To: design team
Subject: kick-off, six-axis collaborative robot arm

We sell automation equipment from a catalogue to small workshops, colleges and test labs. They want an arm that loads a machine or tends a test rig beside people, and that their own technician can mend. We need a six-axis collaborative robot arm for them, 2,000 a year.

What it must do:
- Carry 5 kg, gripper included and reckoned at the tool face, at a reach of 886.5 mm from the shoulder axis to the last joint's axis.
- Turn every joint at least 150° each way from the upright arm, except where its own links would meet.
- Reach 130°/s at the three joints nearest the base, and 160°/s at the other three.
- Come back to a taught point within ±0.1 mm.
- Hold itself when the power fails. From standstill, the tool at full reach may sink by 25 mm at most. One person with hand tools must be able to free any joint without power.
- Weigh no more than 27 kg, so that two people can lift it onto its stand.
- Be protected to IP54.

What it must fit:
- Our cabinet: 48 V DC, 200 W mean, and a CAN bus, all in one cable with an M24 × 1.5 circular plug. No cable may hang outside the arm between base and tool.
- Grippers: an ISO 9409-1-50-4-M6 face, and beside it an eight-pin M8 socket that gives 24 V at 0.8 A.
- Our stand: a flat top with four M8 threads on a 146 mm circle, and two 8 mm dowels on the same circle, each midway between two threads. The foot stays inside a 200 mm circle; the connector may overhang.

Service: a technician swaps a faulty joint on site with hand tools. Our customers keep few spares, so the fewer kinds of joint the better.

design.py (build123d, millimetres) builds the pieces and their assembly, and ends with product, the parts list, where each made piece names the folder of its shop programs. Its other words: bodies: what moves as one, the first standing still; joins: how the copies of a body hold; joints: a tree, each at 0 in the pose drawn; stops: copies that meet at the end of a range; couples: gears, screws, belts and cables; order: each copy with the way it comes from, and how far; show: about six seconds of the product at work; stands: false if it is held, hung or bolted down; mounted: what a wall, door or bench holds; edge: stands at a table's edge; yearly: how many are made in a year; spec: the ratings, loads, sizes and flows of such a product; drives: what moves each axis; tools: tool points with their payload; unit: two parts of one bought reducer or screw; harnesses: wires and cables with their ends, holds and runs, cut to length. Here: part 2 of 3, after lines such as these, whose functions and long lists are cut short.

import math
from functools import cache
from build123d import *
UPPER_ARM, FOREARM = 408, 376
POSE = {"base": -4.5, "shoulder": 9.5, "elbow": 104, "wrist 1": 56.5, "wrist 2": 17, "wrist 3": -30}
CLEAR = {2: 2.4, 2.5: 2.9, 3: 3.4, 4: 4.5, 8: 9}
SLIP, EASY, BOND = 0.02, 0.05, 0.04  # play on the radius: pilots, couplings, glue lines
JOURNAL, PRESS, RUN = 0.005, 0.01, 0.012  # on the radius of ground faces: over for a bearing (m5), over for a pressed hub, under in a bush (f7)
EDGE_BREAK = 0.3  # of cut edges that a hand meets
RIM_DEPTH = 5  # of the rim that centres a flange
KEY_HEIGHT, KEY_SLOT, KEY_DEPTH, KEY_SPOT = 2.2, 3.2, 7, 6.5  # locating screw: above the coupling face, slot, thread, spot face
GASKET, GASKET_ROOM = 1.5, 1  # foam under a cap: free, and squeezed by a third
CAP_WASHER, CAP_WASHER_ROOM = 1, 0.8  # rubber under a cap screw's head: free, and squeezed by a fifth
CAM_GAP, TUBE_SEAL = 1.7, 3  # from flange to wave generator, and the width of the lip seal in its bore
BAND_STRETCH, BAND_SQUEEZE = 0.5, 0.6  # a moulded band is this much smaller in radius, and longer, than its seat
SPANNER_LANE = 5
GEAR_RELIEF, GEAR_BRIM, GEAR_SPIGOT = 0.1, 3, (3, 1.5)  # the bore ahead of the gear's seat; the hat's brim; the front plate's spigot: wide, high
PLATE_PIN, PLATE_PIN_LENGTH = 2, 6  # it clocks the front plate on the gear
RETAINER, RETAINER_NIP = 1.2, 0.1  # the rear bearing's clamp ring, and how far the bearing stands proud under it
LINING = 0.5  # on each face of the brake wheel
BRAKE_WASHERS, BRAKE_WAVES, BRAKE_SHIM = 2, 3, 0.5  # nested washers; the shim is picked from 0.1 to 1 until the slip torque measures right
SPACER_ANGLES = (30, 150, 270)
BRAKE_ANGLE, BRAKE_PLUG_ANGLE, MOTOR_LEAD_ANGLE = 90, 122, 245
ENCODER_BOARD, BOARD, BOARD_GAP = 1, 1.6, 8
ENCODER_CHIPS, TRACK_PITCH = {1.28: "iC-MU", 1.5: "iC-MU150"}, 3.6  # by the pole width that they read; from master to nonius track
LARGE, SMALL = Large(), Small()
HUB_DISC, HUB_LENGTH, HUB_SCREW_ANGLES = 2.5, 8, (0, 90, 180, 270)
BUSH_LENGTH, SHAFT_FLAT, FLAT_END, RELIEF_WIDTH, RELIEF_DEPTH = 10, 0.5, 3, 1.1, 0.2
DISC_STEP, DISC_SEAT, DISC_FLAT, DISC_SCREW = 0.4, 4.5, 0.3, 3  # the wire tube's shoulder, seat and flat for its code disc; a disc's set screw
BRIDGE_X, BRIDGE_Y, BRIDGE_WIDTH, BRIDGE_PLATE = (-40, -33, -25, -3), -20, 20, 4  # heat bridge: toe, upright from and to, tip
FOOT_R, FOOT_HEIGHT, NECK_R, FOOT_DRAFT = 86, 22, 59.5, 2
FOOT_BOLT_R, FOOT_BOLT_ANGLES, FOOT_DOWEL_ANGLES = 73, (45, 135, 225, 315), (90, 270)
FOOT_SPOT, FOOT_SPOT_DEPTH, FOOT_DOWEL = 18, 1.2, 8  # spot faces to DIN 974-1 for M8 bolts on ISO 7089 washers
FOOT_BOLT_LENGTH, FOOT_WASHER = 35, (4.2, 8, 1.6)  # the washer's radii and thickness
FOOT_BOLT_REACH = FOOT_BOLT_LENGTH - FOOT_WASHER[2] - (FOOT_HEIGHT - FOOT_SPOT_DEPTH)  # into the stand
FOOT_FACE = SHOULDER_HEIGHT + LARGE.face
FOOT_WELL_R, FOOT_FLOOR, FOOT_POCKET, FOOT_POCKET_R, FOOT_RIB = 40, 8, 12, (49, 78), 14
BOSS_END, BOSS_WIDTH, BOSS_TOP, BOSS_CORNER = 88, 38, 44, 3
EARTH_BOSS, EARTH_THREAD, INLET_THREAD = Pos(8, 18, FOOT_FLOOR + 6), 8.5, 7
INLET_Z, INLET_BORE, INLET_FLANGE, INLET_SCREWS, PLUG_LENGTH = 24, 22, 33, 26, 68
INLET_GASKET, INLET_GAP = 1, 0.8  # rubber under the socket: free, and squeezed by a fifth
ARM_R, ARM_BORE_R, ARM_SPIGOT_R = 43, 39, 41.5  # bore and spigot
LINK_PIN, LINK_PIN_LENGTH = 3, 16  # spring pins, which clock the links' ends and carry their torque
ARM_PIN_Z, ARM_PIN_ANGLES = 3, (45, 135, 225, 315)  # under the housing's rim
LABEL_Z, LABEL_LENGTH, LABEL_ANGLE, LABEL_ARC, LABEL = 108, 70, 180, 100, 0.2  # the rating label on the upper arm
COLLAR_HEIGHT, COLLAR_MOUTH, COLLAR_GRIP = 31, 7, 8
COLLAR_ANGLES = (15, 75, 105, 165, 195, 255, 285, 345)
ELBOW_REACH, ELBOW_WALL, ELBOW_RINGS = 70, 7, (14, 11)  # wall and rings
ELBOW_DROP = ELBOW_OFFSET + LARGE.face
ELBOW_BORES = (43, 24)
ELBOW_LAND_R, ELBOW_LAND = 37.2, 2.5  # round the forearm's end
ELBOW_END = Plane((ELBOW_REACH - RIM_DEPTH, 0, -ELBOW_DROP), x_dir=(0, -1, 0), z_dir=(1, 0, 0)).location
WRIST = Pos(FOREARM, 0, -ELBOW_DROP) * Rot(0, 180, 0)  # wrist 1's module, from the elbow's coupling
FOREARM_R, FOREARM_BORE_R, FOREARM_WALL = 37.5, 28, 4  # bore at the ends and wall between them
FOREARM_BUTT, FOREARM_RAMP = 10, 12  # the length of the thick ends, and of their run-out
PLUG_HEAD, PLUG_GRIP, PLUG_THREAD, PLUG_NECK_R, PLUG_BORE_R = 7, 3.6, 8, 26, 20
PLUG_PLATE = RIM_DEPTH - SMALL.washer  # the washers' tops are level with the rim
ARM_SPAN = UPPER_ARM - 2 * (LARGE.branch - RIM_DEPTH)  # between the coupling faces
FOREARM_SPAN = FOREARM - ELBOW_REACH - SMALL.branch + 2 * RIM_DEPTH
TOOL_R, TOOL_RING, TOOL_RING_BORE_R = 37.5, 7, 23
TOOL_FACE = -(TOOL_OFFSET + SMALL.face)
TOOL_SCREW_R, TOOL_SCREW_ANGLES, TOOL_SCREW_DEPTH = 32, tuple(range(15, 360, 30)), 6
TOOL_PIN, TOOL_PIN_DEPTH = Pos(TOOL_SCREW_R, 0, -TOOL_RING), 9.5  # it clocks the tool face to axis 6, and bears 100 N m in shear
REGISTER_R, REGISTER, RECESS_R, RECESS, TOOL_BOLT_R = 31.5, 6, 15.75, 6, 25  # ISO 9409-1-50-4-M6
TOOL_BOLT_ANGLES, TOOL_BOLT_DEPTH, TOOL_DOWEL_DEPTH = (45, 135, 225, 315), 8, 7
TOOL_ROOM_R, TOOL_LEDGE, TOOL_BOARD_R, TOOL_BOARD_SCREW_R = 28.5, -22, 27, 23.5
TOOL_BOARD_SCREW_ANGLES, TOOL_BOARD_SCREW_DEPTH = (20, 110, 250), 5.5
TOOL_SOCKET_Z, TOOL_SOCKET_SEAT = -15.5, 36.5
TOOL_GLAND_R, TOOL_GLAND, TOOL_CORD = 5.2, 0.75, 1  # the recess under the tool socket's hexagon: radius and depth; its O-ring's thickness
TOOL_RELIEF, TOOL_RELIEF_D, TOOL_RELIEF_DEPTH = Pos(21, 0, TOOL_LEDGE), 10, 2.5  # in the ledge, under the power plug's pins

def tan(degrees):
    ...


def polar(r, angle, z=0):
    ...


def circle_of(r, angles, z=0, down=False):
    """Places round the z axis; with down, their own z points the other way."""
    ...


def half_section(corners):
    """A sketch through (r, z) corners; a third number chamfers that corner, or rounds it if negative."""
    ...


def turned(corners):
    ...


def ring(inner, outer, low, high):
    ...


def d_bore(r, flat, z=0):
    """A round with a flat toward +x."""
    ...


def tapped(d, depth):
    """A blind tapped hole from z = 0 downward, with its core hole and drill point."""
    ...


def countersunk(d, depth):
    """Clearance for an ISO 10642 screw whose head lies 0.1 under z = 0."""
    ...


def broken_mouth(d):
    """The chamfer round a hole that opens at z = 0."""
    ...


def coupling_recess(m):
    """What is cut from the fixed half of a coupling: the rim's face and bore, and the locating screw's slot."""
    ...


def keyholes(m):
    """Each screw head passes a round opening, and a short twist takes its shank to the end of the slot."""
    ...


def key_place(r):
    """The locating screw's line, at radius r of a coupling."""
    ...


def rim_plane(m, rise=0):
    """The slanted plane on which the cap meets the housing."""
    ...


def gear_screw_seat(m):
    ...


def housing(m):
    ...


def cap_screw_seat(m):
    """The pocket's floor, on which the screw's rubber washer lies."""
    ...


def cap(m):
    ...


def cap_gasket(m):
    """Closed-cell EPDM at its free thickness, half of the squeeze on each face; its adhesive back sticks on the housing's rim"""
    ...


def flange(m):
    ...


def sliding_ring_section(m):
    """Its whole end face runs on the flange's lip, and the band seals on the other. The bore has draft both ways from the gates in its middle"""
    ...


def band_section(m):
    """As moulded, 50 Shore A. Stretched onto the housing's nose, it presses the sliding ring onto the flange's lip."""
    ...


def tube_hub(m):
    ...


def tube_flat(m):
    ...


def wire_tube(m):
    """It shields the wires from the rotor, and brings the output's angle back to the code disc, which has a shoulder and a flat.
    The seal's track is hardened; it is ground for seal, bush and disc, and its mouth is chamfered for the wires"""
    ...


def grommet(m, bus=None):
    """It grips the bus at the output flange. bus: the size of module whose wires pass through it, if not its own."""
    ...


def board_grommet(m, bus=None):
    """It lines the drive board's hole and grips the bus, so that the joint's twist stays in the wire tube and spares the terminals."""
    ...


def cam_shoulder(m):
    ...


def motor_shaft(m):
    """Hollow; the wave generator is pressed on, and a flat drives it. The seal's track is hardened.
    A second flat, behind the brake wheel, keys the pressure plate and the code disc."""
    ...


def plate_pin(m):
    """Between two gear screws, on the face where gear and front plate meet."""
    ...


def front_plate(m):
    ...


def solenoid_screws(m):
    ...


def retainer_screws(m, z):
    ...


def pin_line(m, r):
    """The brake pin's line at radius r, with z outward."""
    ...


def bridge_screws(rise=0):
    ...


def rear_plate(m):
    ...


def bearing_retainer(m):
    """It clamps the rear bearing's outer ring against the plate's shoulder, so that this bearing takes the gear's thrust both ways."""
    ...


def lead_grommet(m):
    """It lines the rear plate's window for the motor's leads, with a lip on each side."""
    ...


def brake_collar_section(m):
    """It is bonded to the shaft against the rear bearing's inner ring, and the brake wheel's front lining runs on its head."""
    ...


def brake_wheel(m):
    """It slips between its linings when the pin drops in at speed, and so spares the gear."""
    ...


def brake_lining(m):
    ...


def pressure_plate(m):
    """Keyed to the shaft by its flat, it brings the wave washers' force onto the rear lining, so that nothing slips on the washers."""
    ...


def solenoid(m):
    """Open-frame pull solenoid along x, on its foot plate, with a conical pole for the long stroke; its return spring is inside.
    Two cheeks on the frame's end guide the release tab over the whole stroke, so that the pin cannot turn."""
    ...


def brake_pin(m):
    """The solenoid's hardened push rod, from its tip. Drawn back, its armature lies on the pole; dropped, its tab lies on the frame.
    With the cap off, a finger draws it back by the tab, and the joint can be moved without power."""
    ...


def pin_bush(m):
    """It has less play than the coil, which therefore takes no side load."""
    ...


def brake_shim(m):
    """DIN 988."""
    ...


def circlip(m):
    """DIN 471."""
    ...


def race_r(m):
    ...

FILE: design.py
def flexspline(m):
    """The thin toothed hat, on the outer ring of the crossed-roller bearing; teeth, rollers and the bearing's seal are left out"""
    seat, brim, race = gear_screw_seat(m), m.gear_back - GEAR_BRIM, race_r(m)
    mid = (seat + brim) / 2
    with BuildPart() as piece:
        revolve(half_section([(race + 0.05, seat), (m.gear_r - SLIP, seat, 0.2), (m.gear_r - SLIP, m.gear_back, 0.4), (m.register_r, m.gear_back, 0.25),
                              (m.register_r, brim + 1), (m.cup_r - 0.6, brim + 1), (m.cup_r - 0.6, m.gear_front + 0.5),
                              (m.cup_r, m.gear_front + 0.5), (m.cup_r, brim + 0.4), (m.register_r, brim + 0.4),
                              (m.register_r, brim), (race + 0.05, brim), (race + 0.05, mid + 2), (race + 2.05, mid), (race + 0.05, mid - 2)]), Axis.Z)
        with Locations(*circle_of(m.gear_screw_r, m.rib_angles, m.gear_back)):
            Hole(CLEAR[m.bolt] / 2)
        with Locations(plate_pin(m)):
            Hole(PLATE_PIN / 2 + 0.1, PLATE_PIN_LENGTH / 2 + 0.5)
    return piece.part


def spline_thread(m):
    return m.flange_screw_length - m.flange_centre + m.bolt + 2.5


def circular_spline(m):
    """The rigid toothed ring, on the inner ring of the crossed-roller bearing."""
    seat, brim, race = gear_screw_seat(m), m.gear_back - GEAR_BRIM, race_r(m)
    mid = (seat + brim) / 2
    with BuildPart() as piece:
        revolve(half_section([(m.cup_r + 0.1, m.gear_front), (m.spline_r - SLIP, m.gear_front, 0.5), (m.spline_r - SLIP, seat), (race, seat),
                              (race, mid - 2), (race + 2, mid), (race, mid + 2), (race, brim - 0.8), (m.cup_r + 1, brim - 0.8),
                              (m.cup_r + 1, seat), (m.cup_r + 0.1, seat)]), Axis.Z)
        with Locations(*circle_of(m.flange_screw_r, m.flange_screw_angles, m.gear_front, down=True)):
            Hole(m.bolt / 2, spline_thread(m))
    return piece.part


def wave_generator(m):
    low, hub = m.cam_z, m.cam_seat_r + 3
    with BuildPart() as piece:
        revolve(half_section([(m.cam_seat_r, low, 0.3), (m.cup_r - 0.65, low, 0.3), (m.cup_r - 0.65, low + m.tooth_width - 1, 0.3),
                              (hub, low + m.tooth_width - 1), (hub, cam_shoulder(m)), (m.cam_seat_r, cam_shoulder(m), 0.2)]), Axis.Z)
        with Locations((m.cam_seat_r - SHAFT_FLAT + SLIP, 0, low + TUBE_SEAL)):
            Box(1, 8, cam_shoulder(m) - FLAT_END - 0.3 - low - TUBE_SEAL, align=(Align.MIN, Align.CENTER, Align.MIN))
    return piece.part


def stator(m):
    """Laminated stack with potted end turns."""
    (low, high), bore, outer, coil = m.stack, m.rotor_r + 0.5, m.stator_r - BOND, m.stator_r - 2
    return turned([(bore, low), (bore + 1, low), (bore + 1, low - m.end_turns, -2), (coil, low - m.end_turns, -2), (coil, low), (outer, low),
                   (outer, high, 0.4), (coil, high), (coil, high + m.end_turns, -2), (bore + 1, high + m.end_turns, -2), (bore + 1, high), (bore, high)])


def rotor(m):
    """Steel yoke with ten magnets."""
    with BuildPart() as piece:
        revolve(half_section([(m.rotor_seat_r, m.stack[0], 0.4), (m.rotor_r, m.stack[0]), (m.rotor_r, m.stack[1]), (m.rotor_seat_r, m.stack[1])]), Axis.Z)
        with PolarLocations(m.rotor_r, 10):
            Box(5, 1.2, 60, mode=Mode.SUBTRACT)
    return piece.part


def bearing_ring(m, outer):
    """The balls are a ridge on the inner ring, which runs in the outer ring's groove"""
    a, b = (m.bearing_r, m.bearing_split + 0.1) if outer else (m.shaft_r, m.bearing_split)
    mid = m.bearing_width / 2
    return turned([(a, 0, 0.3), (b, 0), (b, mid - 1), (b + 0.7, mid - 1, -0.4), (b + 0.7, mid + 1, -0.4), (b, mid + 1),
                   (b, m.bearing_width), (a, m.bearing_width, 0.3)])


def brake_washer_room(m):
    """The fitted height of one of the nested washers."""
    return m.brake_spring - (BRAKE_WASHERS - 1) * m.brake_strip


def wave_washer(inner, outer, room, waves, strip=0.3, bite=0.15):
    """Pressed into its room; the crests reach a little into what they press on."""
    def edge(r):
        swing = (room - strip) / 2 + bite
        return Edge.make_spline([Vector(polar(r, a, (room - strip) / 2 + swing * math.cos(math.radians(waves * a)))) for a in range(0, 360, 15)], periodic=True)

    with BuildPart() as piece:
        add(Solid.extrude(Face.make_surface_from_curves(edge(inner), edge(outer)), (0, 0, strip)))
    return piece.part


def lip_seal(shaft, seat, width):
    """Its open side, at z = 0, faces the grease."""
    lip, case, section = shaft - 0.2, seat + 0.1, seat - shaft  # lip and case as sold, before they are fitted
    return turned([(lip, 0.4), (shaft + section / 4, 0.4), (shaft + section / 3, width - 1), (seat - section / 4, width - 1), (seat - section / 4, 0),
                   (case, 0, 0.3), (case, width), (shaft + section / 8, width), (lip, 1)])


def disc_screws(m):
    """The set screws of the motor's and the output's code disc. Each stands opposite a flat, and draws its disc onto it."""
    return [Rot(0, 0, 180) * Pos(r + DISC_SCREW, 0, z) * Rot(0, 90, 0)
            for r, z in ((m.shaft_r - SLIP, m.shaft_end - 1.6), (m.tube_r - DISC_STEP - RUN, m.code_top - 2))]


def motor_code_disc(m):
    """A magnetic nonius ring on a hub that caps the motor shaft. A hole under the magnet lets a key through to the output disc's screw.
    Both discs come off for work on the brake, and their flats bring them back to the same angles."""
    low, hub, under = m.clip_z + m.clip + 0.2, m.shaft_r + DISC_SCREW, m.shaft_end - 0.4
    own, inner = disc_screws(m)
    with BuildPart() as piece:
        revolve(half_section([(m.tube_r + 1.5, low), (hub, low), (hub, under), (m.code_r[1], under), (m.code_r[1], m.code_top),
                              (m.code_r[0] + 0.6, m.code_top), (m.code_r[0] + 0.6, m.shaft_end + 0.6), (m.tube_r + 1.5, m.shaft_end + 0.6)]), Axis.Z)
        extrude(d_bore(m.shaft_r, m.shaft_r - m.tail_flat + RUN, low), m.shaft_end - low, mode=Mode.SUBTRACT)
        chamfer(piece.faces().sort_by(Axis.Z)[0].inner_wires()[0].edges(), 0.3)
        with Locations(own):
            Hole(1, DISC_SCREW + 1)
        with Locations(inner):
            Cylinder(1.1, m.code_r[1], align=(Align.CENTER, Align.CENTER, Align.MIN), mode=Mode.SUBTRACT)
    return piece.part


def output_code_disc(m):
    """It tells which turn the motor is in, one in 3 degrees of the joint; the fine angle comes from the motor's disc."""
    low = m.code_top + 1 - DISC_SEAT
    with BuildPart() as piece:
        revolve(half_section([(0, low), (m.code_r[0], low), (m.code_r[0], m.code_top), (m.tube_r + 1, m.code_top), (m.tube_r + 1, low + DISC_SEAT),
                              (0, low + DISC_SEAT)]), Axis.Z)
        extrude(d_bore(m.tube_r - DISC_STEP, tube_flat(m) + RUN, low), DISC_SEAT, mode=Mode.SUBTRACT)
        chamfer(piece.faces().sort_by(Axis.Z)[0].inner_wires()[0].edges(), 0.1)
        with Locations(disc_screws(m)[1]):
            Hole(1, DISC_SCREW + 1)
            Cylinder(1.1, m.code_r[0], align=(Align.CENTER, Align.CENTER, Align.MIN), mode=Mode.SUBTRACT)
    return piece.part


# ================================================================ boards
def drive_board_notches(m):
    """(angle, inner radius, width) for the posts, the wires from the branch, the encoder's cable and the brake's release tab."""
    return [*((a, m.post_r - m.bolt - 0.8, 2 * m.bolt + 1.6) for a in m.post_angles), (0, m.stator_r - 1, m.window + 3),
            (m.encoder_plug, m.board_r - 5, 8), (BRAKE_ANGLE, m.solenoid_r + m.solenoid[0] - 1.2, m.pin_d + 4)]


def drive_board_outline(m):
    with BuildSketch() as outline:
        Circle(m.board_r)
        Circle(m.tube_r + 1, mode=Mode.SUBTRACT)
        for angle, r, width in drive_board_notches(m):
            with Locations(*circle_of(r, [angle])):
                RectangleRounded(30, width, 2.5, align=(Align.MIN, Align.CENTER), mode=Mode.SUBTRACT)
    return outline.sketch


def bus_sockets(m):
    """Power terminal and CAN socket for the wires from the edge notch and from the centre hole; all face +x."""
    return {where: {"power": (side * m.socket_x, side * m.socket_y), "CAN": (side * m.socket_x - 3.2, -side * m.socket_y)}
            for where, side in (("edge", 1), ("centre", -1))}


def encoder_chip_r(pairs, pole, track):
    """A chip stands half way between its disc's master and nonius tracks."""
    return pairs * pole / math.pi + (1 if track == "inner" else -1) * TRACK_PITCH / 2


def encoder_plug_r(m):
    return m.board_r - 12


def encoder_board_outline(m):
    """A disc over the code rings, with three ears and a tongue for its plug"""
    with BuildSketch() as outline:
        Circle(m.code_r[1] + 1)
        with Locations(*circle_of(m.spacer_r - 6, SPACER_ANGLES)):
            SlotCenterToCenter(12, 7)
        with Locations(*circle_of(0, [m.encoder_plug])):
            RectangleRounded(encoder_plug_r(m) + 3.5, 13, 1.5, align=(Align.MIN, Align.CENTER))
        fillet([v for v in outline.vertices() if abs(math.hypot(v.X, v.Y) - m.code_r[1] - 1) < 0.01 and abs(v.Y) > 0.01], 1)
        Circle(m.tube_r + 0.6, mode=Mode.SUBTRACT)
    return outline.sketch


def tool_board_outline():
    with BuildSketch() as outline:
        Circle(TOOL_BOARD_R)
    return outline.sketch


def board(outline, thickness, screw_r, angles):
    with BuildPart() as piece:
        extrude(outline, thickness)
        with Locations(*circle_of(screw_r, angles)):
            Hole(1.35)
    return piece.part


# ================================================================ foot
def foot_pockets():
    """Cored from below, between ribs that carry the bolts, the dowels and the boss"""
    with BuildPart() as pockets:
        with BuildSketch(Plane.XY.offset(-2)) as cells:
            Circle(FOOT_POCKET_R[1])
            Circle(FOOT_POCKET_R[0], mode=Mode.SUBTRACT)
            for angle in range(0, 180, 45):
                Rectangle(2 * FOOT_R, FOOT_RIB, rotation=angle, mode=Mode.SUBTRACT)
            Rectangle(FOOT_R, 2 * FOOT_RIB, align=(Align.MIN, Align.CENTER), mode=Mode.SUBTRACT)
            fillet(cells.vertices(), 5)
        extrude(amount=FOOT_POCKET + 2, taper=2 * FOOT_DRAFT)
        fillet(pockets.edges().group_by(Axis.Z)[-1], 2)
    return pockets.part


def boss_half(z):
    """Half the width of the socket's boss at that height."""
    return BOSS_WIDTH / 2 + (BOSS_TOP - z) * tan(FOOT_DRAFT)


@cache
def foot_casting(stock=0):
    top, lean = FOOT_FACE + RIM_DEPTH + stock, tan(FOOT_DRAFT)
    with BuildPart() as casting:
        revolve(half_section([(0, -stock), (FOOT_R + stock * lean, -stock), (FOOT_R - FOOT_HEIGHT * lean, FOOT_HEIGHT, -2),
                              (NECK_R + (top - stock - FOOT_HEIGHT) * lean, FOOT_HEIGHT, -2), (NECK_R - stock * lean, top),
                              (FOOT_WELL_R + (top - FOOT_FLOOR) * 2 * lean, top), (FOOT_WELL_R, FOOT_FLOOR, -5), (0, FOOT_FLOOR)]), Axis.Z)
        with BuildSketch(Plane.YZ.offset(NECK_R - 6)) as boss:
            Polygon(*[(side * boss_half(z), z) for side, z in ((-1, -stock), (1, -stock), (1, BOSS_TOP), (-1, BOSS_TOP))], align=None)
            fillet(boss.vertices().group_by(Axis.Y)[-1], BOSS_CORNER)
        extrude(amount=BOSS_END - NECK_R + 6 + 3 * stock)
        with Locations(EARTH_BOSS * Pos(0, 0, stock)):
            Cone(7, 6 - stock / 7, 7 + stock, align=(Align.CENTER, Align.CENTER, Align.MAX))
        add(foot_pockets(), mode=Mode.SUBTRACT)
        if stock:
            split(bisect_by=Plane((BOSS_END + stock, 0, BOSS_TOP), z_dir=(1, 0, lean)), keep=Keep.BOTTOM)
    return casting.part


INLET = Pos(BOSS_END, 0, INLET_Z) * Rot(0, 90, 0)
FOOT_COUPLING = Pos(0, 0, FOOT_FACE) * Rot(0, 0, 180)


def inlet_screws():
    return [Pos(x * INLET_SCREWS / 2, y * INLET_SCREWS / 2) for x in (1, -1) for y in (1, -1)]


def sole_edge():
    """The chamfer round the sole, which runs out as a shallow step under the socket's boss."""
    return [(FOOT_R - EDGE_BREAK, 0), (FOOT_R + EDGE_BREAK, 2 * EDGE_BREAK), (BOSS_END + 8, 2 * EDGE_BREAK)]


def make_foot():
    with BuildPart() as piece:
        add(foot_casting())
        revolve(half_section([*sole_edge(), (sole_edge()[-1][0], 0)]), Axis.Z, mode=Mode.SUBTRACT)
        for axis in (Axis.X, Axis.Z):  # round the boss's face and the neck's rim
            chamfer(piece.faces().filter_by(axis).sort_by(axis)[-1].outer_wire().edges(), EDGE_BREAK)
        with Locations(FOOT_COUPLING):
            add(coupling_recess(LARGE), mode=Mode.SUBTRACT)
            with Locations(*circle_of(LARGE.bolt_r, LARGE.bolt_angles)):
                add(tapped(LARGE.bolt, LARGE.bolt_thread), mode=Mode.SUBTRACT)
        with Locations(*circle_of(FOOT_BOLT_R, FOOT_BOLT_ANGLES, FOOT_HEIGHT)):
            CounterBoreHole(CLEAR[8] / 2, FOOT_SPOT / 2, FOOT_SPOT_DEPTH, FOOT_HEIGHT)
            add(broken_mouth(FOOT_SPOT), mode=Mode.SUBTRACT)
        with Locations(*circle_of(FOOT_BOLT_R, FOOT_DOWEL_ANGLES, FOOT_HEIGHT)):
            Hole(FOOT_DOWEL / 2)
            add(broken_mouth(FOOT_DOWEL), mode=Mode.SUBTRACT)
        with Locations(INLET):
            Hole(INLET_BORE / 2, BOSS_END - FOOT_WELL_R + 2)
            with Locations(*inlet_screws()):
                add(tapped(3, INLET_THREAD), mode=Mode.SUBTRACT)
        add(EARTH_BOSS * tapped(3, EARTH_THREAD), mode=Mode.SUBTRACT)
    return piece.part


def inlet_flange():
    with BuildSketch() as outline:
        RectangleRounded(INLET_FLANGE, INLET_FLANGE, 3)
        with Locations(*inlet_screws()):
            Circle(CLEAR[3] / 2, mode=Mode.SUBTRACT)
    return outline.sketch


def make_socket_gasket():
    with BuildPart() as piece:
        extrude(inlet_flange(), INLET_GASKET)
        Hole(INLET_BORE / 2)
    return piece.part


def make_base_socket():
    """Threaded circular receptacle, shell 24, on a square flange; its contacts are left out"""
    with BuildPart() as piece:
        extrude(inlet_flange(), 2.5)
        revolve(half_section([(0, -10), (INLET_BORE / 2 - 0.5, -10, 0.5), (INLET_BORE / 2 - 0.5, 0), (12, 0), (12, 17, 0.5), (0, 17)]), Axis.Z)
    return piece.part


def make_base_plug():
    """Coupling nut, body and cable gland."""
    with BuildPart() as piece:
        revolve(half_section([(12, 6), (14.5, 6, 0.8), (14.5, 22, 1.5), (12, 22), (12, 30), (10, 44), (10, 50), (9, 50), (9, PLUG_LENGTH, 2),
                              (0, PLUG_LENGTH), (0, 17), (12, 17)]), Axis.Z)
        with Locations((0, 0, 13)):
            with PolarLocations(15.3, 18):
                Cylinder(1.4, 11, mode=Mode.SUBTRACT)
        with BuildSketch(Plane.XY.offset(50)) as nut:
            RegularPolygon(11, 6, major_radius=False)
            fillet(nut.vertices(), 2)
        extrude(amount=10)
    return piece.part


# ================================================================ upper arm
def collar_section():
    """From the coupling face: spigot, rounded shoulder, and the stepped socket for the tube."""
    m, seat = LARGE, COLLAR_HEIGHT - COLLAR_MOUTH
    return [(ARM_SPIGOT_R, 0), (m.spigot_r - EASY, 0, 0.5), (m.spigot_r - EASY, RIM_DEPTH + 0.2), (m.branch_r, RIM_DEPTH + 0.2, EDGE_BREAK),
            (m.branch_r, 17, -14), (ARM_R + 4.5, COLLAR_HEIGHT - 4.5, -6), (ARM_R + 2.5, COLLAR_HEIGHT), (ARM_R, COLLAR_HEIGHT, 0.4),
            (ARM_R, seat), (ARM_SPIGOT_R, seat, 0.4)]


def arm_pins(r):
    """The lines of the pins through a collar and the tube's end, at radius r, with z outward."""
    return [place * Rot(0, 90, 0) for place in circle_of(r, ARM_PIN_ANGLES, ARM_PIN_Z)]


def make_collar():
    m = LARGE
    with BuildPart() as piece:
        revolve(half_section(collar_section()), Axis.Z)
        with Locations(*circle_of(m.bolt_r, COLLAR_ANGLES, COLLAR_HEIGHT)):
            CounterBoreHole(CLEAR[m.bolt] / 2, m.bolt, COLLAR_HEIGHT - COLLAR_GRIP)
        with Locations(*arm_pins(m.bolt_r)):
            Hole(LINK_PIN / 2, LINK_PIN_LENGTH)
        add(key_place(m.spigot_r) * tapped(3, KEY_DEPTH), mode=Mode.SUBTRACT)
    return piece.part


def both_ends(corners, length):
    """A section from its first half and the mirror image of that."""
    return [*corners, *((r, length - z, *edge) for r, z, *edge in corners[::-1])]


ARM_TUBE_ENDS = [Location(), Pos(0, 0, ARM_SPAN) * Rot(180, 0, 0)]


def upper_arm_tube_section():
    """From the shoulder's coupling face. Each end is bonded into its collar, hard on the shoulder that sets the length, and pinned"""
    seat, spigot = COLLAR_HEIGHT - COLLAR_MOUTH, ARM_SPIGOT_R - BOND
    return both_ends([(ARM_BORE_R, 0.2), (spigot, 0.2, 0.5), (spigot, seat), (ARM_R - BOND, seat, 0.4), (ARM_R - BOND, COLLAR_HEIGHT),
                      (ARM_R, COLLAR_HEIGHT + 0.5)], ARM_SPAN)


def make_upper_arm_tube():
    with BuildPart() as piece:
        revolve(half_section(upper_arm_tube_section()), Axis.Z)
        with Locations(*[end * place for end in ARM_TUBE_ENDS for place in arm_pins(ARM_SPIGOT_R)]):
            Hole(LINK_PIN / 2, LINK_PIN_LENGTH)
    return piece.part


def make_rating_label():
    with BuildPart() as piece:
        revolve(half_section([(ARM_R, 0), (ARM_R + LABEL, 0), (ARM_R + LABEL, LABEL_LENGTH), (ARM_R, LABEL_LENGTH)]), Axis.Z, LABEL_ARC)
        fillet(piece.edges().sort_by(SortBy.LENGTH)[:4], 3)
    return piece.part


# ================================================================ elbow bend and forearm
@cache
def elbow_body(wall=0):
    """From the elbow's coupling face: round sections that fan about the inner corner, from the large rim to the small one."""
    def quarter(start, drop, t):
        return Vector(ELBOW_REACH - (ELBOW_REACH - start) * math.cos(t), 0, RIM_DEPTH - (RIM_DEPTH + drop) * math.sin(t))

    sections = []
    for t in (k * math.pi / 16 for k in range(9)):
        inner, outer = (quarter(side * LARGE.branch_r, ELBOW_DROP - side * SMALL.branch_r, t) for side in (1, -1))
        plane = Plane((inner + outer) / 2, x_dir=inner - outer, z_dir=(inner - outer).cross(Vector(0, -1, 0)))
        sections.append(Wire([Edge.make_circle((inner - outer).length / 2 - wall, plane, a, a + 90) for a in range(0, 360, 90)]))
    return Solid.make_loft(sections)


@cache
def elbow_room(past=1):
    """The cored inside; a ring is left at each end for the coupling screws."""
    ends = (Plane.XY, Plane(ELBOW_END))
    with BuildPart() as room:
        add(elbow_body(ELBOW_WALL))
        for end, thick in zip(ends, ELBOW_RINGS):
            split(bisect_by=end.offset(-thick), keep=Keep.BOTTOM)
        for end, r, thick in zip(ends, ELBOW_BORES, ELBOW_RINGS):
            with BuildSketch(end.offset(RIM_DEPTH + past)):
                Circle(r)
            extrude(amount=-(RIM_DEPTH + past + thick + 0.5))
    return room.part


@cache
def elbow_skin():
    """The outside of the casting: the bend runs out into a short round land."""
    with BuildPart() as skin:
        add(elbow_body())
        add(ELBOW_END * ring(ELBOW_LAND_R, ELBOW_LAND_R + 5, RIM_DEPTH - ELBOW_LAND, RIM_DEPTH + 1), mode=Mode.SUBTRACT)
    return skin.part


def make_elbow_bend():
    with BuildPart() as piece:
        add(elbow_skin())
        add(elbow_room(), mode=Mode.SUBTRACT)
        for m, end in ((LARGE, Location()), (SMALL, ELBOW_END)):
            with Locations(end):
                add(coupling_recess(m), mode=Mode.SUBTRACT)
                with Locations(*circle_of(m.bolt_r, m.bolt_angles)):
                    add(tapped(m.bolt, m.bolt_thread), mode=Mode.SUBTRACT)
        with Locations(key_place(LARGE.branch_r)):
            Cylinder(KEY_SPOT / 2, 8, align=(Align.CENTER, Align.CENTER, Align.MIN), mode=Mode.SUBTRACT)
    return piece.part

FOREARM_START = RIM_DEPTH + SPANNER_LANE
FOREARM_SEAT = FOREARM_START + PLUG_HEAD
FOREARM_TUBE_ENDS = [Location(), ELBOW_END.inverse() * WRIST * SMALL.side]
FOREARM_PIN, FOREARM_PIN_DEPTH = Pos(-SMALL.bolt_r, 0, FOREARM_SEAT), 10


def forearm_flange_screws(z):
    """They go in through the round ends of the keyholes."""
    return circle_of(SMALL.bolt_r, [angle + SMALL.twist for angle in SMALL.bolt_angles], z, down=True)


def forearm_flange_section():
    """A keyhole plate, a neck for the spanner, and a head that is pinned and screwed onto a seat in the tube"""
    r, head = SMALL.spigot_r - EASY, SMALL.spigot_r - SLIP
    return [(PLUG_BORE_R, 0, 1), (r, 0, 0.4), (r, PLUG_PLATE), (PLUG_NECK_R, PLUG_PLATE), (PLUG_NECK_R, FOREARM_START), (head, FOREARM_START),
            (head, FOREARM_SEAT, 0.4), (PLUG_BORE_R, FOREARM_SEAT, 1)]


def make_forearm_flange():
    with BuildPart() as piece:
        revolve(half_section(forearm_flange_section()), Axis.Z)
        extrude(keyholes(SMALL), PLUG_PLATE, mode=Mode.SUBTRACT)
        with Locations(*forearm_flange_screws(FOREARM_START)):
            CounterBoreHole(CLEAR[SMALL.bolt] / 2, SMALL.bolt, PLUG_HEAD - PLUG_GRIP, PLUG_HEAD)
        with Locations(FOREARM_PIN):
            Hole(LINK_PIN / 2, PLUG_HEAD + 1)
        add(key_place(SMALL.spigot_r) * tapped(3, KEY_DEPTH), mode=Mode.SUBTRACT)
    return piece.part


def forearm_tube_section():
    """The seats for the two flanges set the link's length. Only the ends, which take the screws, stay thick."""
    butt = FOREARM_SEAT + FOREARM_BUTT
    return both_ends([(FOREARM_R - FOREARM_WALL, butt + FOREARM_RAMP), (FOREARM_BORE_R, butt), (FOREARM_BORE_R, FOREARM_SEAT),
                      (SMALL.spigot_r, FOREARM_SEAT), (SMALL.spigot_r, FOREARM_START, 0.3), (FOREARM_R, FOREARM_START, 0.3)], FOREARM_SPAN)


def make_forearm_tube():
    with BuildPart() as piece:
        revolve(half_section(forearm_tube_section()), Axis.Z)
        with Locations(*FOREARM_TUBE_ENDS):
            with Locations(*forearm_flange_screws(FOREARM_SEAT)):
                add(tapped(SMALL.bolt, PLUG_THREAD), mode=Mode.SUBTRACT)
            with Locations(FOREARM_PIN):
                Hole(LINK_PIN / 2, FOREARM_PIN_DEPTH)
    return piece.part


def forearm_band_section():
    """As moulded. It is squeezed by a tenth between the rim and the tube's end."""
    bore, low, high = SMALL.spigot_r - BAND_STRETCH / 2, RIM_DEPTH - BAND_SQUEEZE / 2, FOREARM_START + BAND_SQUEEZE / 2
    return [(bore, low), (bore + 2, low), (bore + 1.95, high), (bore - 0.05, high)]


def make_forearm_band():
    return turned(forearm_band_section())


# ================================================================ tool end
TOOL_SOCKET = Pos(-TOOL_SOCKET_SEAT, 0, TOOL_SOCKET_Z) * Rot(0, -90, 0)


def tool_ring_section():
    return [(TOOL_RING_BORE_R, -TOOL_RING - 1.5, 0.5), (TOOL_ROOM_R - SLIP - 1, -TOOL_RING - 1.5, 0.3), (TOOL_ROOM_R - SLIP - 1, -TOOL_RING), (TOOL_R, -TOOL_RING, 0.3),
            (TOOL_R, RIM_DEPTH, 0.3), (SMALL.spigot_r, RIM_DEPTH, 0.4), (SMALL.spigot_r, 0), (TOOL_RING_BORE_R, 0, 0.5)]


def make_tool_ring():
    m = SMALL
    with BuildPart() as piece:
        revolve(half_section(tool_ring_section()), Axis.Z)
        add(coupling_recess(m), mode=Mode.SUBTRACT)
        with Locations(*circle_of(m.bolt_r, m.bolt_angles)):
            Hole(m.bolt / 2)
        with Locations(*circle_of(TOOL_SCREW_R, TOOL_SCREW_ANGLES)):
            add(countersunk(2, TOOL_RING), mode=Mode.SUBTRACT)
        with Locations(TOOL_PIN):
            Hole(LINK_PIN / 2)
    return piece.part


def tool_body_section():
    return [(0, TOOL_FACE + RECESS), (RECESS_R, TOOL_FACE + RECESS), (RECESS_R, TOOL_FACE, 0.5), (REGISTER_R - 0.01, TOOL_FACE, 0.5),
            (REGISTER_R - 0.01, TOOL_FACE + REGISTER), (TOOL_R, TOOL_FACE + REGISTER, 1), (TOOL_R, -TOOL_RING, 0.3), (TOOL_ROOM_R - 1, -TOOL_RING, 0.4),
            (TOOL_ROOM_R - 1, TOOL_LEDGE), (TOOL_BOARD_SCREW_R - 3, TOOL_LEDGE), (TOOL_BOARD_SCREW_R - 3, TOOL_LEDGE - 3.5), (0, TOOL_LEDGE - 3.5)]


def make_tool_body():
    """Its face is ISO 9409-1-50-4-M6."""
    with BuildPart() as piece:
        revolve(half_section(tool_body_section()), Axis.Z)
        with Locations(*circle_of(TOOL_BOLT_R, TOOL_BOLT_ANGLES, TOOL_FACE, down=True)):
            add(tapped(6, TOOL_BOLT_DEPTH), mode=Mode.SUBTRACT)
            add(broken_mouth(6), mode=Mode.SUBTRACT)
        with Locations(*circle_of(TOOL_BOLT_R, [180], TOOL_FACE, down=True)):
            CounterBoreHole(2.9, 3, TOOL_DOWEL_DEPTH, TOOL_DOWEL_DEPTH + 0.6)
            add(broken_mouth(6), mode=Mode.SUBTRACT)
        with Locations(*circle_of(TOOL_SCREW_R, TOOL_SCREW_ANGLES, -TOOL_RING)):
            add(tapped(2, TOOL_SCREW_DEPTH), mode=Mode.SUBTRACT)
        with Locations(TOOL_PIN):
            Hole(LINK_PIN / 2, TOOL_PIN_DEPTH)
        with Locations(*circle_of(TOOL_BOARD_SCREW_R, TOOL_BOARD_SCREW_ANGLES, TOOL_LEDGE)):
            add(tapped(2.5, TOOL_BOARD_SCREW_DEPTH), mode=Mode.SUBTRACT)
        with Locations(TOOL_RELIEF):
            Cylinder(TOOL_RELIEF_D / 2, 2 * TOOL_RELIEF_DEPTH, mode=Mode.SUBTRACT)
        with Locations(TOOL_SOCKET * Pos(0, 0, 2)):
            CounterBoreHole(4, 7, 2, TOOL_R - TOOL_ROOM_R + 4)
        with Locations(TOOL_SOCKET):
            Cylinder(TOOL_GLAND_R, 2 * TOOL_GLAND, mode=Mode.SUBTRACT)
    return piece.part


def make_tool_socket():
    """M8 x 1 panel socket, eight pins, IEC 61076-2-104."""
    with BuildPart() as piece:
        revolve(half_section([(0, -7), (4, -7, 0.5), (4, 9, 0.5), (0, 9)]), Axis.Z)
        with BuildSketch():
            RegularPolygon(5.5, 6, major_radius=False)
        extrude(amount=2)
    return piece.part


def make_tool_socket_seal():
    """An O-ring at its free thickness, half of the squeeze on each face."""
    with BuildPart() as piece:
        Torus(4 + EASY + TOOL_CORD / 2, TOOL_CORD / 2)
    return piece.part


def make_socket_cap():
    with BuildPart() as piece:
        revolve(half_section([(4, 2), (5.8, 2, 0.4), (5.8, 13, 0.8), (0, 13), (0, 10), (4, 10)]), Axis.Z)
        with Locations((0, 0, 7.5)):
            with PolarLocations(5.9, 24):
                Box(0.6, 0.6, 9, rotation=(0, 0, 45), mode=Mode.SUBTRACT)
    return piece.part


# ================================================================ standard parts
HEADS = {"ISO4762": {2: (3.8, 2, 1.5), 2.5: (4.5, 2.5, 2), 3: (5.5, 3, 2.5), 4: (7, 4, 3), 8: (13, 8, 6)},  # across, high, key
         "ISO7380": {4: (7.6, 2.2, 2.5)}, "ISO10642": {2: (4.48, 1.24, 1.3)}, "ISO4017": {3: (5.5, 2, 0), 4: (7, 2.8, 0)}}


def screw(standard, d, length):
    across, high, key = HEADS[standard][d]
    shank = [(0, -length), (d / 2, -length, 0.12 * d)]
    head = {"ISO4762": [(d / 2, 0), (across / 2, 0), (across / 2, high, 0.1 * d), (0, high)],
            "ISO7380": [(d / 2, 0), (across / 2, 0), (across / 2, 0.15 * high), (0.36 * across, high * 0.85, -2), (0.22 * across, high), (0, high)],
            "ISO10642": [(d / 2, -high), (across / 2, 0), (0, 0)], "ISO4017": [(d / 2, 0), (0, 0)]}[standard]
    with BuildPart() as piece:
        revolve(half_section(shank + head), Axis.Z)
        with BuildSketch(Plane.XY.offset(head[-1][1])):
            RegularPolygon((key or across) / 2, 6, major_radius=False, rotation=30)
        extrude(amount=-0.55 * high, mode=Mode.SUBTRACT) if key else extrude(amount=high)
    return piece.part


def coupling_screw(m):
    """ISO 10644 with the small washer, which passes the keyhole's round end and spreads the head's load over the edges of its slot.
    A spring gauge on the spanner sets 4 N m (M4) or 1.5 N m (M3): ten then hold 375 or 115 N m by friction."""
    with BuildPart() as piece:
        with Locations((0, 0, m.washer)):
            add(screw("ISO4017", m.bolt, m.bolt_length))
        Cylinder(m.washer_d / 2, m.washer, align=(Align.CENTER, Align.CENTER, Align.MIN))
    return piece.part


def spring_pin(d, length):
    """ISO 8752, sprung shut in its hole."""
    with BuildPart() as piece:
        revolve(half_section(both_ends([(0.3 * d, 0), (d / 2 + SLIP, 0, 0.1 * d + 0.1)], length)), Axis.Z)
        Box(d, 0.3, length, align=(Align.MIN, Align.CENTER, Align.MIN), mode=Mode.SUBTRACT)
    return piece.part


def spacer(d, length, stud):
    """Male-female hexagon spacer, standing on z = 0."""
    with BuildPart() as piece:
        with BuildSketch():
            RegularPolygon(d / 2 + 1, 6, major_radius=False, rotation=30)
        extrude(amount=length)
        revolve(half_section([(0, -stud), (d / 2, -stud, 0.3), (d / 2, 0), (0, 0)]), Axis.Z)
        with Locations((0, 0, length)):
            Hole(d / 2, 2 * d + 1)
    return piece.part


# ================================================================ the pieces in their two sizes
def make_large_housing():
    return housing(LARGE)


def make_small_housing():
    return housing(SMALL)


def make_large_cap():
    return cap(LARGE)


def make_small_cap():
    return cap(SMALL)


def make_large_flange():
    return flange(LARGE)


def make_small_flange():
    return flange(SMALL)


def make_large_sliding_ring():
    return turned(sliding_ring_section(LARGE))


def make_small_sliding_ring():
    return turned(sliding_ring_section(SMALL))


def make_large_band():
    return turned(band_section(LARGE))


def make_small_band():
    return turned(band_section(SMALL))


def make_large_tube_hub():
    return tube_hub(LARGE)


def make_small_tube_hub():
    return tube_hub(SMALL)


def make_large_wire_tube():
    return wire_tube(LARGE)


def make_small_wire_tube():
    return wire_tube(SMALL)


def make_large_motor_shaft():
    return motor_shaft(LARGE)


def make_small_motor_shaft():
    return motor_shaft(SMALL)


def make_large_front_plate():
    return front_plate(LARGE)


def make_small_front_plate():
    return front_plate(SMALL)


def make_large_rear_plate():
    return rear_plate(LARGE)


def make_small_rear_plate():
    return rear_plate(SMALL)


def make_large_brake_collar():
    return turned(brake_collar_section(LARGE))


def make_small_brake_collar():
    return turned(brake_collar_section(SMALL))


def make_large_brake_wheel():
    return brake_wheel(LARGE)


def make_small_brake_wheel():
    return brake_wheel(SMALL)


def make_large_brake_lining():
    return brake_lining(LARGE)


def make_small_brake_lining():
    return brake_lining(SMALL)


def make_large_pressure_plate():
    return pressure_plate(LARGE)


def make_small_pressure_plate():
    return pressure_plate(SMALL)


def make_large_bearing_retainer():
    return bearing_retainer(LARGE)


def make_small_bearing_retainer():
    return bearing_retainer(SMALL)


def make_large_cap_gasket():
    return cap_gasket(LARGE)


def make_small_cap_gasket():
    return cap_gasket(SMALL)


def make_large_cap_washer():
    return ring(LARGE.bolt / 2 + EASY, LARGE.bolt, 0, CAP_WASHER)


def make_small_cap_washer():
    return ring(SMALL.bolt / 2 + EASY, SMALL.bolt, 0, CAP_WASHER)


def make_large_encoder_board():
    return board(encoder_board_outline(LARGE), ENCODER_BOARD, LARGE.spacer_r, SPACER_ANGLES)


def make_small_encoder_board():
    return board(encoder_board_outline(SMALL), ENCODER_BOARD, SMALL.spacer_r, SPACER_ANGLES)


def make_large_drive_board():
    return board(drive_board_outline(LARGE), BOARD, LARGE.spacer_r, SPACER_ANGLES)


def make_small_drive_board():
    return board(drive_board_outline(SMALL), BOARD, SMALL.spacer_r, SPACER_ANGLES)


def make_large_flexspline():
    return flexspline(LARGE)


def make_small_flexspline():
    return flexspline(SMALL)


def make_large_circular_spline():
    return circular_spline(LARGE)


def make_small_circular_spline():
    return circular_spline(SMALL)


def make_large_wave_generator():
    return wave_generator(LARGE)


def make_small_wave_generator():
    return wave_generator(SMALL)


def make_large_stator():
    return stator(LARGE)


def make_small_stator():
    return stator(SMALL)


def make_large_rotor():
    return rotor(LARGE)


def make_small_rotor():
    return rotor(SMALL)


def make_large_bearing_outer_ring():
    return bearing_ring(LARGE, outer=True)


def make_small_bearing_outer_ring():
    return bearing_ring(SMALL, outer=True)


def make_large_bearing_inner_ring():
    return bearing_ring(LARGE, outer=False)


def make_small_bearing_inner_ring():
    return bearing_ring(SMALL, outer=False)


def make_large_shaft_seal():
    return lip_seal(LARGE.shaft_r, LARGE.seal_r, LARGE.seal_width)


def make_small_shaft_seal():
    return lip_seal(SMALL.shaft_r, SMALL.seal_r, SMALL.seal_width)


def make_large_tube_seal():
    return lip_seal(LARGE.tube_r, LARGE.cam_seat_r, TUBE_SEAL)


def make_small_tube_seal():
    return lip_seal(SMALL.tube_r, SMALL.cam_seat_r, TUBE_SEAL)


def make_large_bearing_wave_spring():
    return wave_washer(LARGE.bearing_split + 0.9, LARGE.bearing_r - 0.1, LARGE.wave_spring, LARGE.waves)


def make_small_bearing_wave_spring():
    return wave_washer(SMALL.bearing_split + 0.9, SMALL.bearing_r - 0.1, SMALL.wave_spring, SMALL.waves)


def make_large_brake_wave_washer():
    return wave_washer(LARGE.shaft_r + 0.1, LARGE.brake_washer_r, brake_washer_room(LARGE), BRAKE_WAVES, LARGE.brake_strip)


def make_small_brake_wave_washer():
    return wave_washer(SMALL.shaft_r + 0.1, SMALL.brake_washer_r, brake_washer_room(SMALL), BRAKE_WAVES, SMALL.brake_strip)


def make_large_brake_shim():
    return brake_shim(LARGE)


def make_small_brake_shim():
    return brake_shim(SMALL)


def make_large_pin_bush():
    return pin_bush(LARGE)


def make_small_pin_bush():
    return pin_bush(SMALL)


def make_large_board_grommet():
    return board_grommet(LARGE)


def make_small_board_grommet():
    return board_grommet(SMALL)


def make_elbow_board_grommet():
    return board_grommet(LARGE, bus=SMALL)


def make_large_circlip():
    return circlip(LARGE)


def make_small_circlip():
    return circlip(SMALL)


def make_large_tube_bush():
    return ring(LARGE.tube_r + SLIP, LARGE.shaft_bore / 2 + 0.53, 0, BUSH_LENGTH)


def make_small_tube_bush():
    return ring(SMALL.tube_r + SLIP, SMALL.shaft_bore / 2 + 0.53, 0, BUSH_LENGTH)


def make_large_grommet():
    return grommet(LARGE)


def make_small_grommet():
    return grommet(SMALL)


def make_elbow_grommet():
    return grommet(LARGE, bus=SMALL)


def make_large_lead_grommet():
    return lead_grommet(LARGE)


def make_small_lead_grommet():
    return lead_grommet(SMALL)


def make_large_solenoid():
    return solenoid(LARGE)


def make_small_solenoid():
    return solenoid(SMALL)


def make_large_brake_pin():
    return brake_pin(LARGE)


def make_small_brake_pin():
    return brake_pin(SMALL)


def make_large_motor_code_disc():
    return motor_code_disc(LARGE)


def make_small_motor_code_disc():
    return motor_code_disc(SMALL)


def make_large_output_code_disc():
    return output_code_disc(LARGE)


def make_small_output_code_disc():
    return output_code_disc(SMALL)


def make_large_board_spacer():
    return spacer(2.5, LARGE.spacer, 6)


def make_small_board_spacer():
    return spacer(2.5, SMALL.spacer, 6)


def make_large_cap_post():
    return spacer(LARGE.bolt, LARGE.post, 6)


def make_small_cap_post():
    return spacer(SMALL.bolt, SMALL.post, 6)


def make_large_gear_screw():
    return screw("ISO4762", LARGE.bolt, LARGE.gear_screw_length)


def make_small_gear_screw():
    return screw("ISO4762", SMALL.bolt, SMALL.gear_screw_length)


def make_large_socket_screw():
    return screw("ISO4762", LARGE.bolt, LARGE.flange_screw_length)


def make_small_socket_screw():
    return screw("ISO4762", SMALL.bolt, SMALL.flange_screw_length)


def make_large_coupling_screw():
    return coupling_screw(LARGE)


def make_small_coupling_screw():
    return coupling_screw(SMALL)


def make_large_cap_screw():
    return screw("ISO7380", 4, 10)


def make_screw_m3x8():
    return screw("ISO4762", 3, 8)


def make_hub_screw():
    return screw("ISO10642", 2, 6)


def make_solenoid_screw():
    return screw("ISO4762", 2, 5)


def make_retainer_screw():
    return screw("ISO4762", 2, 5)


def make_board_screw():
    return screw("ISO4762", 2.5, 6)


def make_upper_board_spacer():
    return spacer(2.5, BOARD_GAP, 6)


def make_collar_screw():
    return screw("ISO4762", 4, 16)


def make_disc_screw():
    """ISO 4026, from its top face."""
    with BuildPart() as piece:
        revolve(half_section([(0, -DISC_SCREW), (1, -DISC_SCREW, 0.4), (1, 0), (0, 0)]), Axis.Z)
        with BuildSketch():
            RegularPolygon(0.45, 6, major_radius=False)
        extrude(amount=-1.2, mode=Mode.SUBTRACT)
    return piece.part


def make_link_pin():
    return spring_pin(LINK_PIN, LINK_PIN_LENGTH)


def make_plate_pin():
    return spring_pin(PLATE_PIN, PLATE_PIN_LENGTH)


def make_foot_bolt():
    return screw("ISO4762", 8, FOOT_BOLT_LENGTH)


def make_foot_washer():
    inner, outer, thick = FOOT_WASHER
    return ring(inner, outer, 0, thick)


def make_tool_ring_screw():
    return screw("ISO10642", 2, 12)


def make_tool_board():
    return board(tool_board_outline(), BOARD, TOOL_BOARD_SCREW_R, TOOL_BOARD_SCREW_ANGLES)


LINKS = ["base", "shoulder", "upper arm", "forearm", "wrist 1", "wrist 2", "tool end"]
BACK = {m: Pos(0, 0, -m.face) for m in (LARGE, SMALL)}  # from a flange's face to its module's origin

STAND = Pos(0, 0, FOOT_BOLT_REACH) * Rot(0, 0, -90)  # the foot on the stand's face, with its socket toward -y
SOCKET = STAND * INLET * Pos(0, 0, INLET_GAP)
COUPLING_1 = STAND * FOOT_COUPLING
MODULE_1 = COUPLING_1 * Rot(0, 0, POSE["base"]) * BACK[LARGE]
COUPLING_2 = MODULE_1 * LARGE.side
MODULE_2 = COUPLING_2 * Rot(0, 0, -POSE["shoulder"]) * BACK[LARGE]
MODULE_3 = MODULE_2 * Pos(UPPER_ARM, 0, 0) * Rot(0, 0, 180)
COLLARS = [MODULE_2 * LARGE.side, MODULE_3 * LARGE.side]
COUPLING_3 = MODULE_3 * Rot(0, 0, 180 - POSE["elbow"]) * Pos(0, 0, LARGE.face)
MODULE_4 = COUPLING_3 * WRIST
FOREARM_ENDS = [COUPLING_3 * ELBOW_END, MODULE_4 * SMALL.side]
COUPLING_4 = MODULE_4 * Rot(0, 0, POSE["wrist 1"]) * Pos(0, 0, SMALL.face)
MODULE_5 = COUPLING_4 * SMALL.side.inverse()
COUPLING_5 = MODULE_5 * Rot(0, 0, POSE["wrist 2"]) * Pos(0, 0, SMALL.face)
MODULE_6 = COUPLING_5 * SMALL.side.inverse()
COUPLING_6 = MODULE_6 * Rot(0, 0, 180 + POSE["wrist 3"]) * Pos(0, 0, SMALL.face)

PLACES, BODIES, JOINS = {}, {link: [] for link in LINKS}, []


def copies(piece, body, places):
    """Enters copies of a piece on a body, and gives their names."""
    known = PLACES.setdefault(piece, [])
    names = [f"{piece}-{len(known) + k + 1}" for k in range(len(places))]
    known.extend(places)
    BODIES.setdefault(body, []).extend(names)
    return names


def one(piece, body, place):
    return copies(piece, body, [place])[0]


def placed(piece, shape):
    return [place * shape for place in PLACES[piece]]


def point(frame, x=0, y=0, z=0):
    return [round(v, 4) for v in (frame * Pos(x, y, z)).position]


def way(frame, x=0, y=0, z=1):
    return [round(v, 7) for v in (frame * Pos(x, y, z)).position - frame.position]


def put(names, frame, side, travel, twist=0):
    """A step of the order, along the frame's z; with twist it is a bayonet."""
    step = {"put": [names] if isinstance(names, str) else list(names), "from": way(frame, z=side), "travel": travel}
    return step | ({"turn": {"at": point(frame), "axis": way(frame), "angle": -side * twist}} if twist else {})


def group(name, *steps):
    return {"group": name, "steps": [{"put": [steps[0]]}, *steps[1:]]}


def locating_screw(body, coupling, r):
    place = coupling * key_place(r)
    return put(one("Screw M3x8", body, place), place, 1, 12)


class Axle:
    """One joint module in its place: its copies, joins and order of assembly. own: the pieces that it has in a size of its own."""

    def __init__(self, name, m, frame, coupling, case, output, own=()):
        self.name, self.m, self.frame, self.coupling, self.case, self.output = name, m, frame, coupling, case, output
        self.spinning, self.slipping, self.plunger = f"{name} rotor", f"{name} brake wheel", f"{name} brake pin"
        brake = frame * Rot(0, 0, BRAKE_ANGLE)
        c = self.copy = {}

        def at(z=0):
            return frame * Pos(0, 0, z)

        for body, pieces in {
            case: {"housing": at(), "cap": at(), "sliding ring": at(), "band": at(), "front plate": at(), "rear plate": at(), "flexspline": at(),
                   "stator": at(), "shaft seal": at(m.seal_z), "bearing wave spring": at(m.spring_z), "bearing retainer": at(m.rib_back - RETAINER),
                   "cap gasket": frame * rim_plane(m, (GASKET_ROOM - GASKET) / 2).location,
                   "lead grommet": frame * Rot(0, 0, MOTOR_LEAD_ANGLE) * Pos(m.lead_r, 0, 0),
                   "solenoid": brake * Pos(m.solenoid_r, 0, m.solenoid_z), "pin bush": frame * pin_line(m, m.guide_r),
                   "encoder board": at(m.encoder_z), "drive board": at(m.board_z), "board grommet": at(m.board_z)},
            output: {"flange": coupling, "tube hub": coupling, "grommet": coupling, "wire tube": at(m.face + 2),
                     "circular spline": coupling * BACK[m], "output code disc": at()},
            self.spinning: {"motor shaft": at(), "rotor": at(), "wave generator": at(), "tube seal": at(m.cam_z), "brake collar": at(),
                            "pressure plate": at(m.pressure_z), "brake shim": at(m.shim_z), "circlip": at(m.clip_z), "motor code disc": at(),
                            "tube bush": at(m.shaft_end - BUSH_LENGTH)},
            self.slipping: {"brake wheel": at(m.star_z) * Rot(0, 0, BRAKE_ANGLE + 180 / m.star_teeth)},
            self.plunger: {"brake pin": frame * pin_line(m, m.guide_r)},
        }.items():
            c.update({piece: one(f"{name.capitalize() if piece in own else m.name} {piece}", body, place) for piece, place in pieces.items()})

        def several(piece, places, body=case, on=frame):
            return copies(piece.format(m.name), body, [on * place for place in places])

        seats = [Pos(0, 0, m.front_bearing), Pos(0, 0, m.rib_back)]
        outer, inner = several("{} bearing outer ring", seats), several("{} bearing inner ring", seats, self.spinning)
        washers = several("{} brake wave washer", [Pos(0, 0, m.pressure_z + m.pressure_plate + k * m.brake_strip) for k in range(BRAKE_WASHERS)], self.spinning)
        self.linings = several("{} brake lining", [Pos(0, 0, z - LINING) for z in (m.star_z, m.pressure_z)], self.slipping)
        pin = several("Plate pin", [plate_pin(m) * Pos(0, 0, -PLATE_PIN_LENGTH / 2)])
        clamp_screws = several("Retainer screw", retainer_screws(m, m.rib_back - RETAINER))
        gear_screws = several("{} gear screw", circle_of(m.gear_screw_r, m.rib_angles, gear_screw_seat(m), down=True))
        flange_screws = several("{} socket screw", circle_of(m.flange_screw_r, m.flange_screw_angles, m.bolt + 0.4, down=True), output, coupling)
        hub_screws = several("Hub screw", circle_of(m.hub_screw_r, HUB_SCREW_ANGLES, 0.1, down=True), output, coupling)
        plate_screws = several("{} socket screw", circle_of(m.gear_screw_r, m.plate_screw_angles, m.rib_back + m.web))
        brake_screws = several("Solenoid screw", [place * Pos(0, 0, 1) for place in solenoid_screws(m)])
        set_screws = [put(several("Disc screw", [place], body), frame * place, 1, 60) for place, body in zip(disc_screws(m), (self.spinning, output))]
        spacers = several("{} board spacer", circle_of(m.spacer_r, SPACER_ANGLES, m.deck))
        upper_spacers = several("Upper board spacer", circle_of(m.spacer_r, SPACER_ANGLES, m.encoder_z + ENCODER_BOARD))
        board_screws = several("Board screw", circle_of(m.spacer_r, SPACER_ANGLES, m.board_z + BOARD))
        posts = several("{} cap post", circle_of(m.post_r, m.post_angles, m.deck))
        cap_washers = several("{} cap washer", circle_of(m.post_r, m.post_angles, cap_screw_seat(m)))
        cap_screws = several("Large cap screw" if m is LARGE else "Screw M3x8", circle_of(m.post_r, m.post_angles, cap_screw_seat(m) + CAP_WASHER_ROOM))
        coupling_screws = several("{} coupling screw", circle_of(m.bolt_r, m.bolt_angles, m.keyhole_plate), output, coupling)

        JOINS.extend([c[a], c[b], how] for a, b, how in [
            ("stator", "housing", "glue"), ("rotor", "motor shaft", "glue"), ("wave generator", "motor shaft", "press"),
            ("shaft seal", "front plate", "press"), ("tube seal", "wave generator", "press"), ("tube bush", "motor shaft", "press"),
            ("wire tube", "tube hub", "glue"), ("grommet", "tube hub", "press"),
            ("brake collar", "motor shaft", "glue"), ("pin bush", "rear plate", "press"), ("cap gasket", "housing", "glue"),
            ("lead grommet", "rear plate", "snap"), ("board grommet", "drive board", "snap")])
        JOINS.extend([[*pin, c["front plate"], "press"], *([name, c["motor shaft"], "press"] for name in inner),
                      *([name, c["brake wheel"], "glue"] for name in self.linings)])

        def front(names, travel=90):
            return put(c.get(names, names) if isinstance(names, str) else names, frame, -1, travel)

        def rear(names, travel=70):
            return put(c.get(names, names) if isinstance(names, str) else names, frame, 1, travel)

        cooling = []
        if m is LARGE:
            bridge, pad = one("Heat bridge", case, frame), one("Gap pad", case, frame)
            cooling = [bridge, several("Screw M3x8", bridge_screws(BRIDGE_PLATE)), pad]
            JOINS.append([pad, bridge, "glue"])
        self.build = [
            group(f"{name} front plate", c["front plate"], front(pin), rear("shaft seal"), rear("bearing wave spring")),
            group(f"{name} shaft", c["motor shaft"], rear("rotor"), rear("tube bush"), front([outer[0], inner[0]]), front(f"@{name} front plate"),
                  # The wave generator is turned into the greased gear from the toothed end; an anvil backs its hub, and the shaft is pressed in through the hat
                  front([c["flexspline"], c["circular spline"], c["wave generator"]])),
            group(f"{name} rear plate", c["rear plate"], front([outer[1], inner[1]]), front("bearing retainer"), front(clamp_screws),
                  put(c["pin bush"], frame * pin_line(m, 0), 1, 40), put([c["solenoid"], c["brake pin"]], frame * pin_line(m, 0), 1, 40), rear(brake_screws)),
            group(f"{name} tube", c["tube hub"], rear("wire tube"), front("grommet")),
            group(f"{name} lined wheel", c["brake wheel"], front(self.linings[0]), rear(self.linings[1])),
            group(f"{name} module", c["housing"], front("stator"), front(f"@{name} shaft", 130), front(gear_screws),
                  # A sleeve through the rear plate's eye presses the bearing's inner ring on, while an anvil backs the shaft's front end
                  rear(f"@{name} rear plate"), rear(plate_screws), rear("lead grommet"), front("tube seal"),
                  # Band and ring wait pushed back until the coupling's screws have been tightened through the seam; here they go straight to their seats
                  front("band"), front("sliding ring"), front("flange"), front(flange_screws), front(f"@{name} tube", 140), front(hub_screws),
                  rear("brake collar"), rear(f"@{name} lined wheel"), rear("pressure plate"), *map(rear, washers), rear("brake shim"), rear("circlip"),
                  rear("motor code disc"), set_screws[0], rear("output code disc"), set_screws[1], rear(spacers), rear("encoder board"),
                  rear(upper_spacers), *map(rear, cooling), rear("drive board"), rear(board_screws), rear("board grommet"), rear(posts)),
        ]
        self.stand_screws = put(coupling_screws, coupling, 1, 20)
        self.close = [rear("cap gasket"), rear("cap"), rear(cap_washers, 15), rear(cap_screws, 15)]

    def comes(self, name=None):
        """The module is twisted onto the screws that stand in what is there."""
        return put(f"@{name or self.name + ' module'}", self.coupling, 1, 30, self.m.twist)

    def takes(self, name):
        """A group with standing screws is twisted onto this module's flange."""
        return put(f"@{name}", self.coupling, -1, 30, self.m.twist)


foot = one("Foot", "base", STAND)
J1 = Axle("base", LARGE, MODULE_1, COUPLING_1, "shoulder", "base")
J2 = Axle("shoulder", LARGE, MODULE_2, COUPLING_2, "upper arm", "shoulder")
J3 = Axle("elbow", LARGE, MODULE_3, COUPLING_3, "upper arm", "forearm", own=("grommet", "board grommet"))  # the wrist's thinner bus starts here
J4 = Axle("wrist 1", SMALL, MODULE_4, COUPLING_4, "forearm", "wrist 1")
J5 = Axle("wrist 2", SMALL, MODULE_5, COUPLING_5, "wrist 1", "wrist 2")
J6 = Axle("wrist 3", SMALL, MODULE_6, COUPLING_6, "wrist 2", "tool end")
AXLES = [J1, J2, J3, J4, J5, J6]

foot_washers = copies("Foot washer", "base", [STAND * place for place in circle_of(FOOT_BOLT_R, FOOT_BOLT_ANGLES, FOOT_HEIGHT - FOOT_SPOT_DEPTH)])
foot_bolts = copies("Foot bolt", "base", [place * Pos(0, 0, FOOT_WASHER[2]) for place in PLACES["Foot washer"]])
earth_screw = one("Screw M3x8", "base", STAND * EARTH_BOSS * Pos(0, 0, 0.8))
base_socket, base_plug = one("Base socket", "base", SOCKET), one("Base plug", "base", SOCKET)
socket_gasket = one("Socket gasket", "base", STAND * INLET)
socket_screws = copies("Screw M3x8", "base", [SOCKET * place * Pos(0, 0, 2.5) for place in inlet_screws()])
collars = copies("Collar", "upper arm", COLLARS)
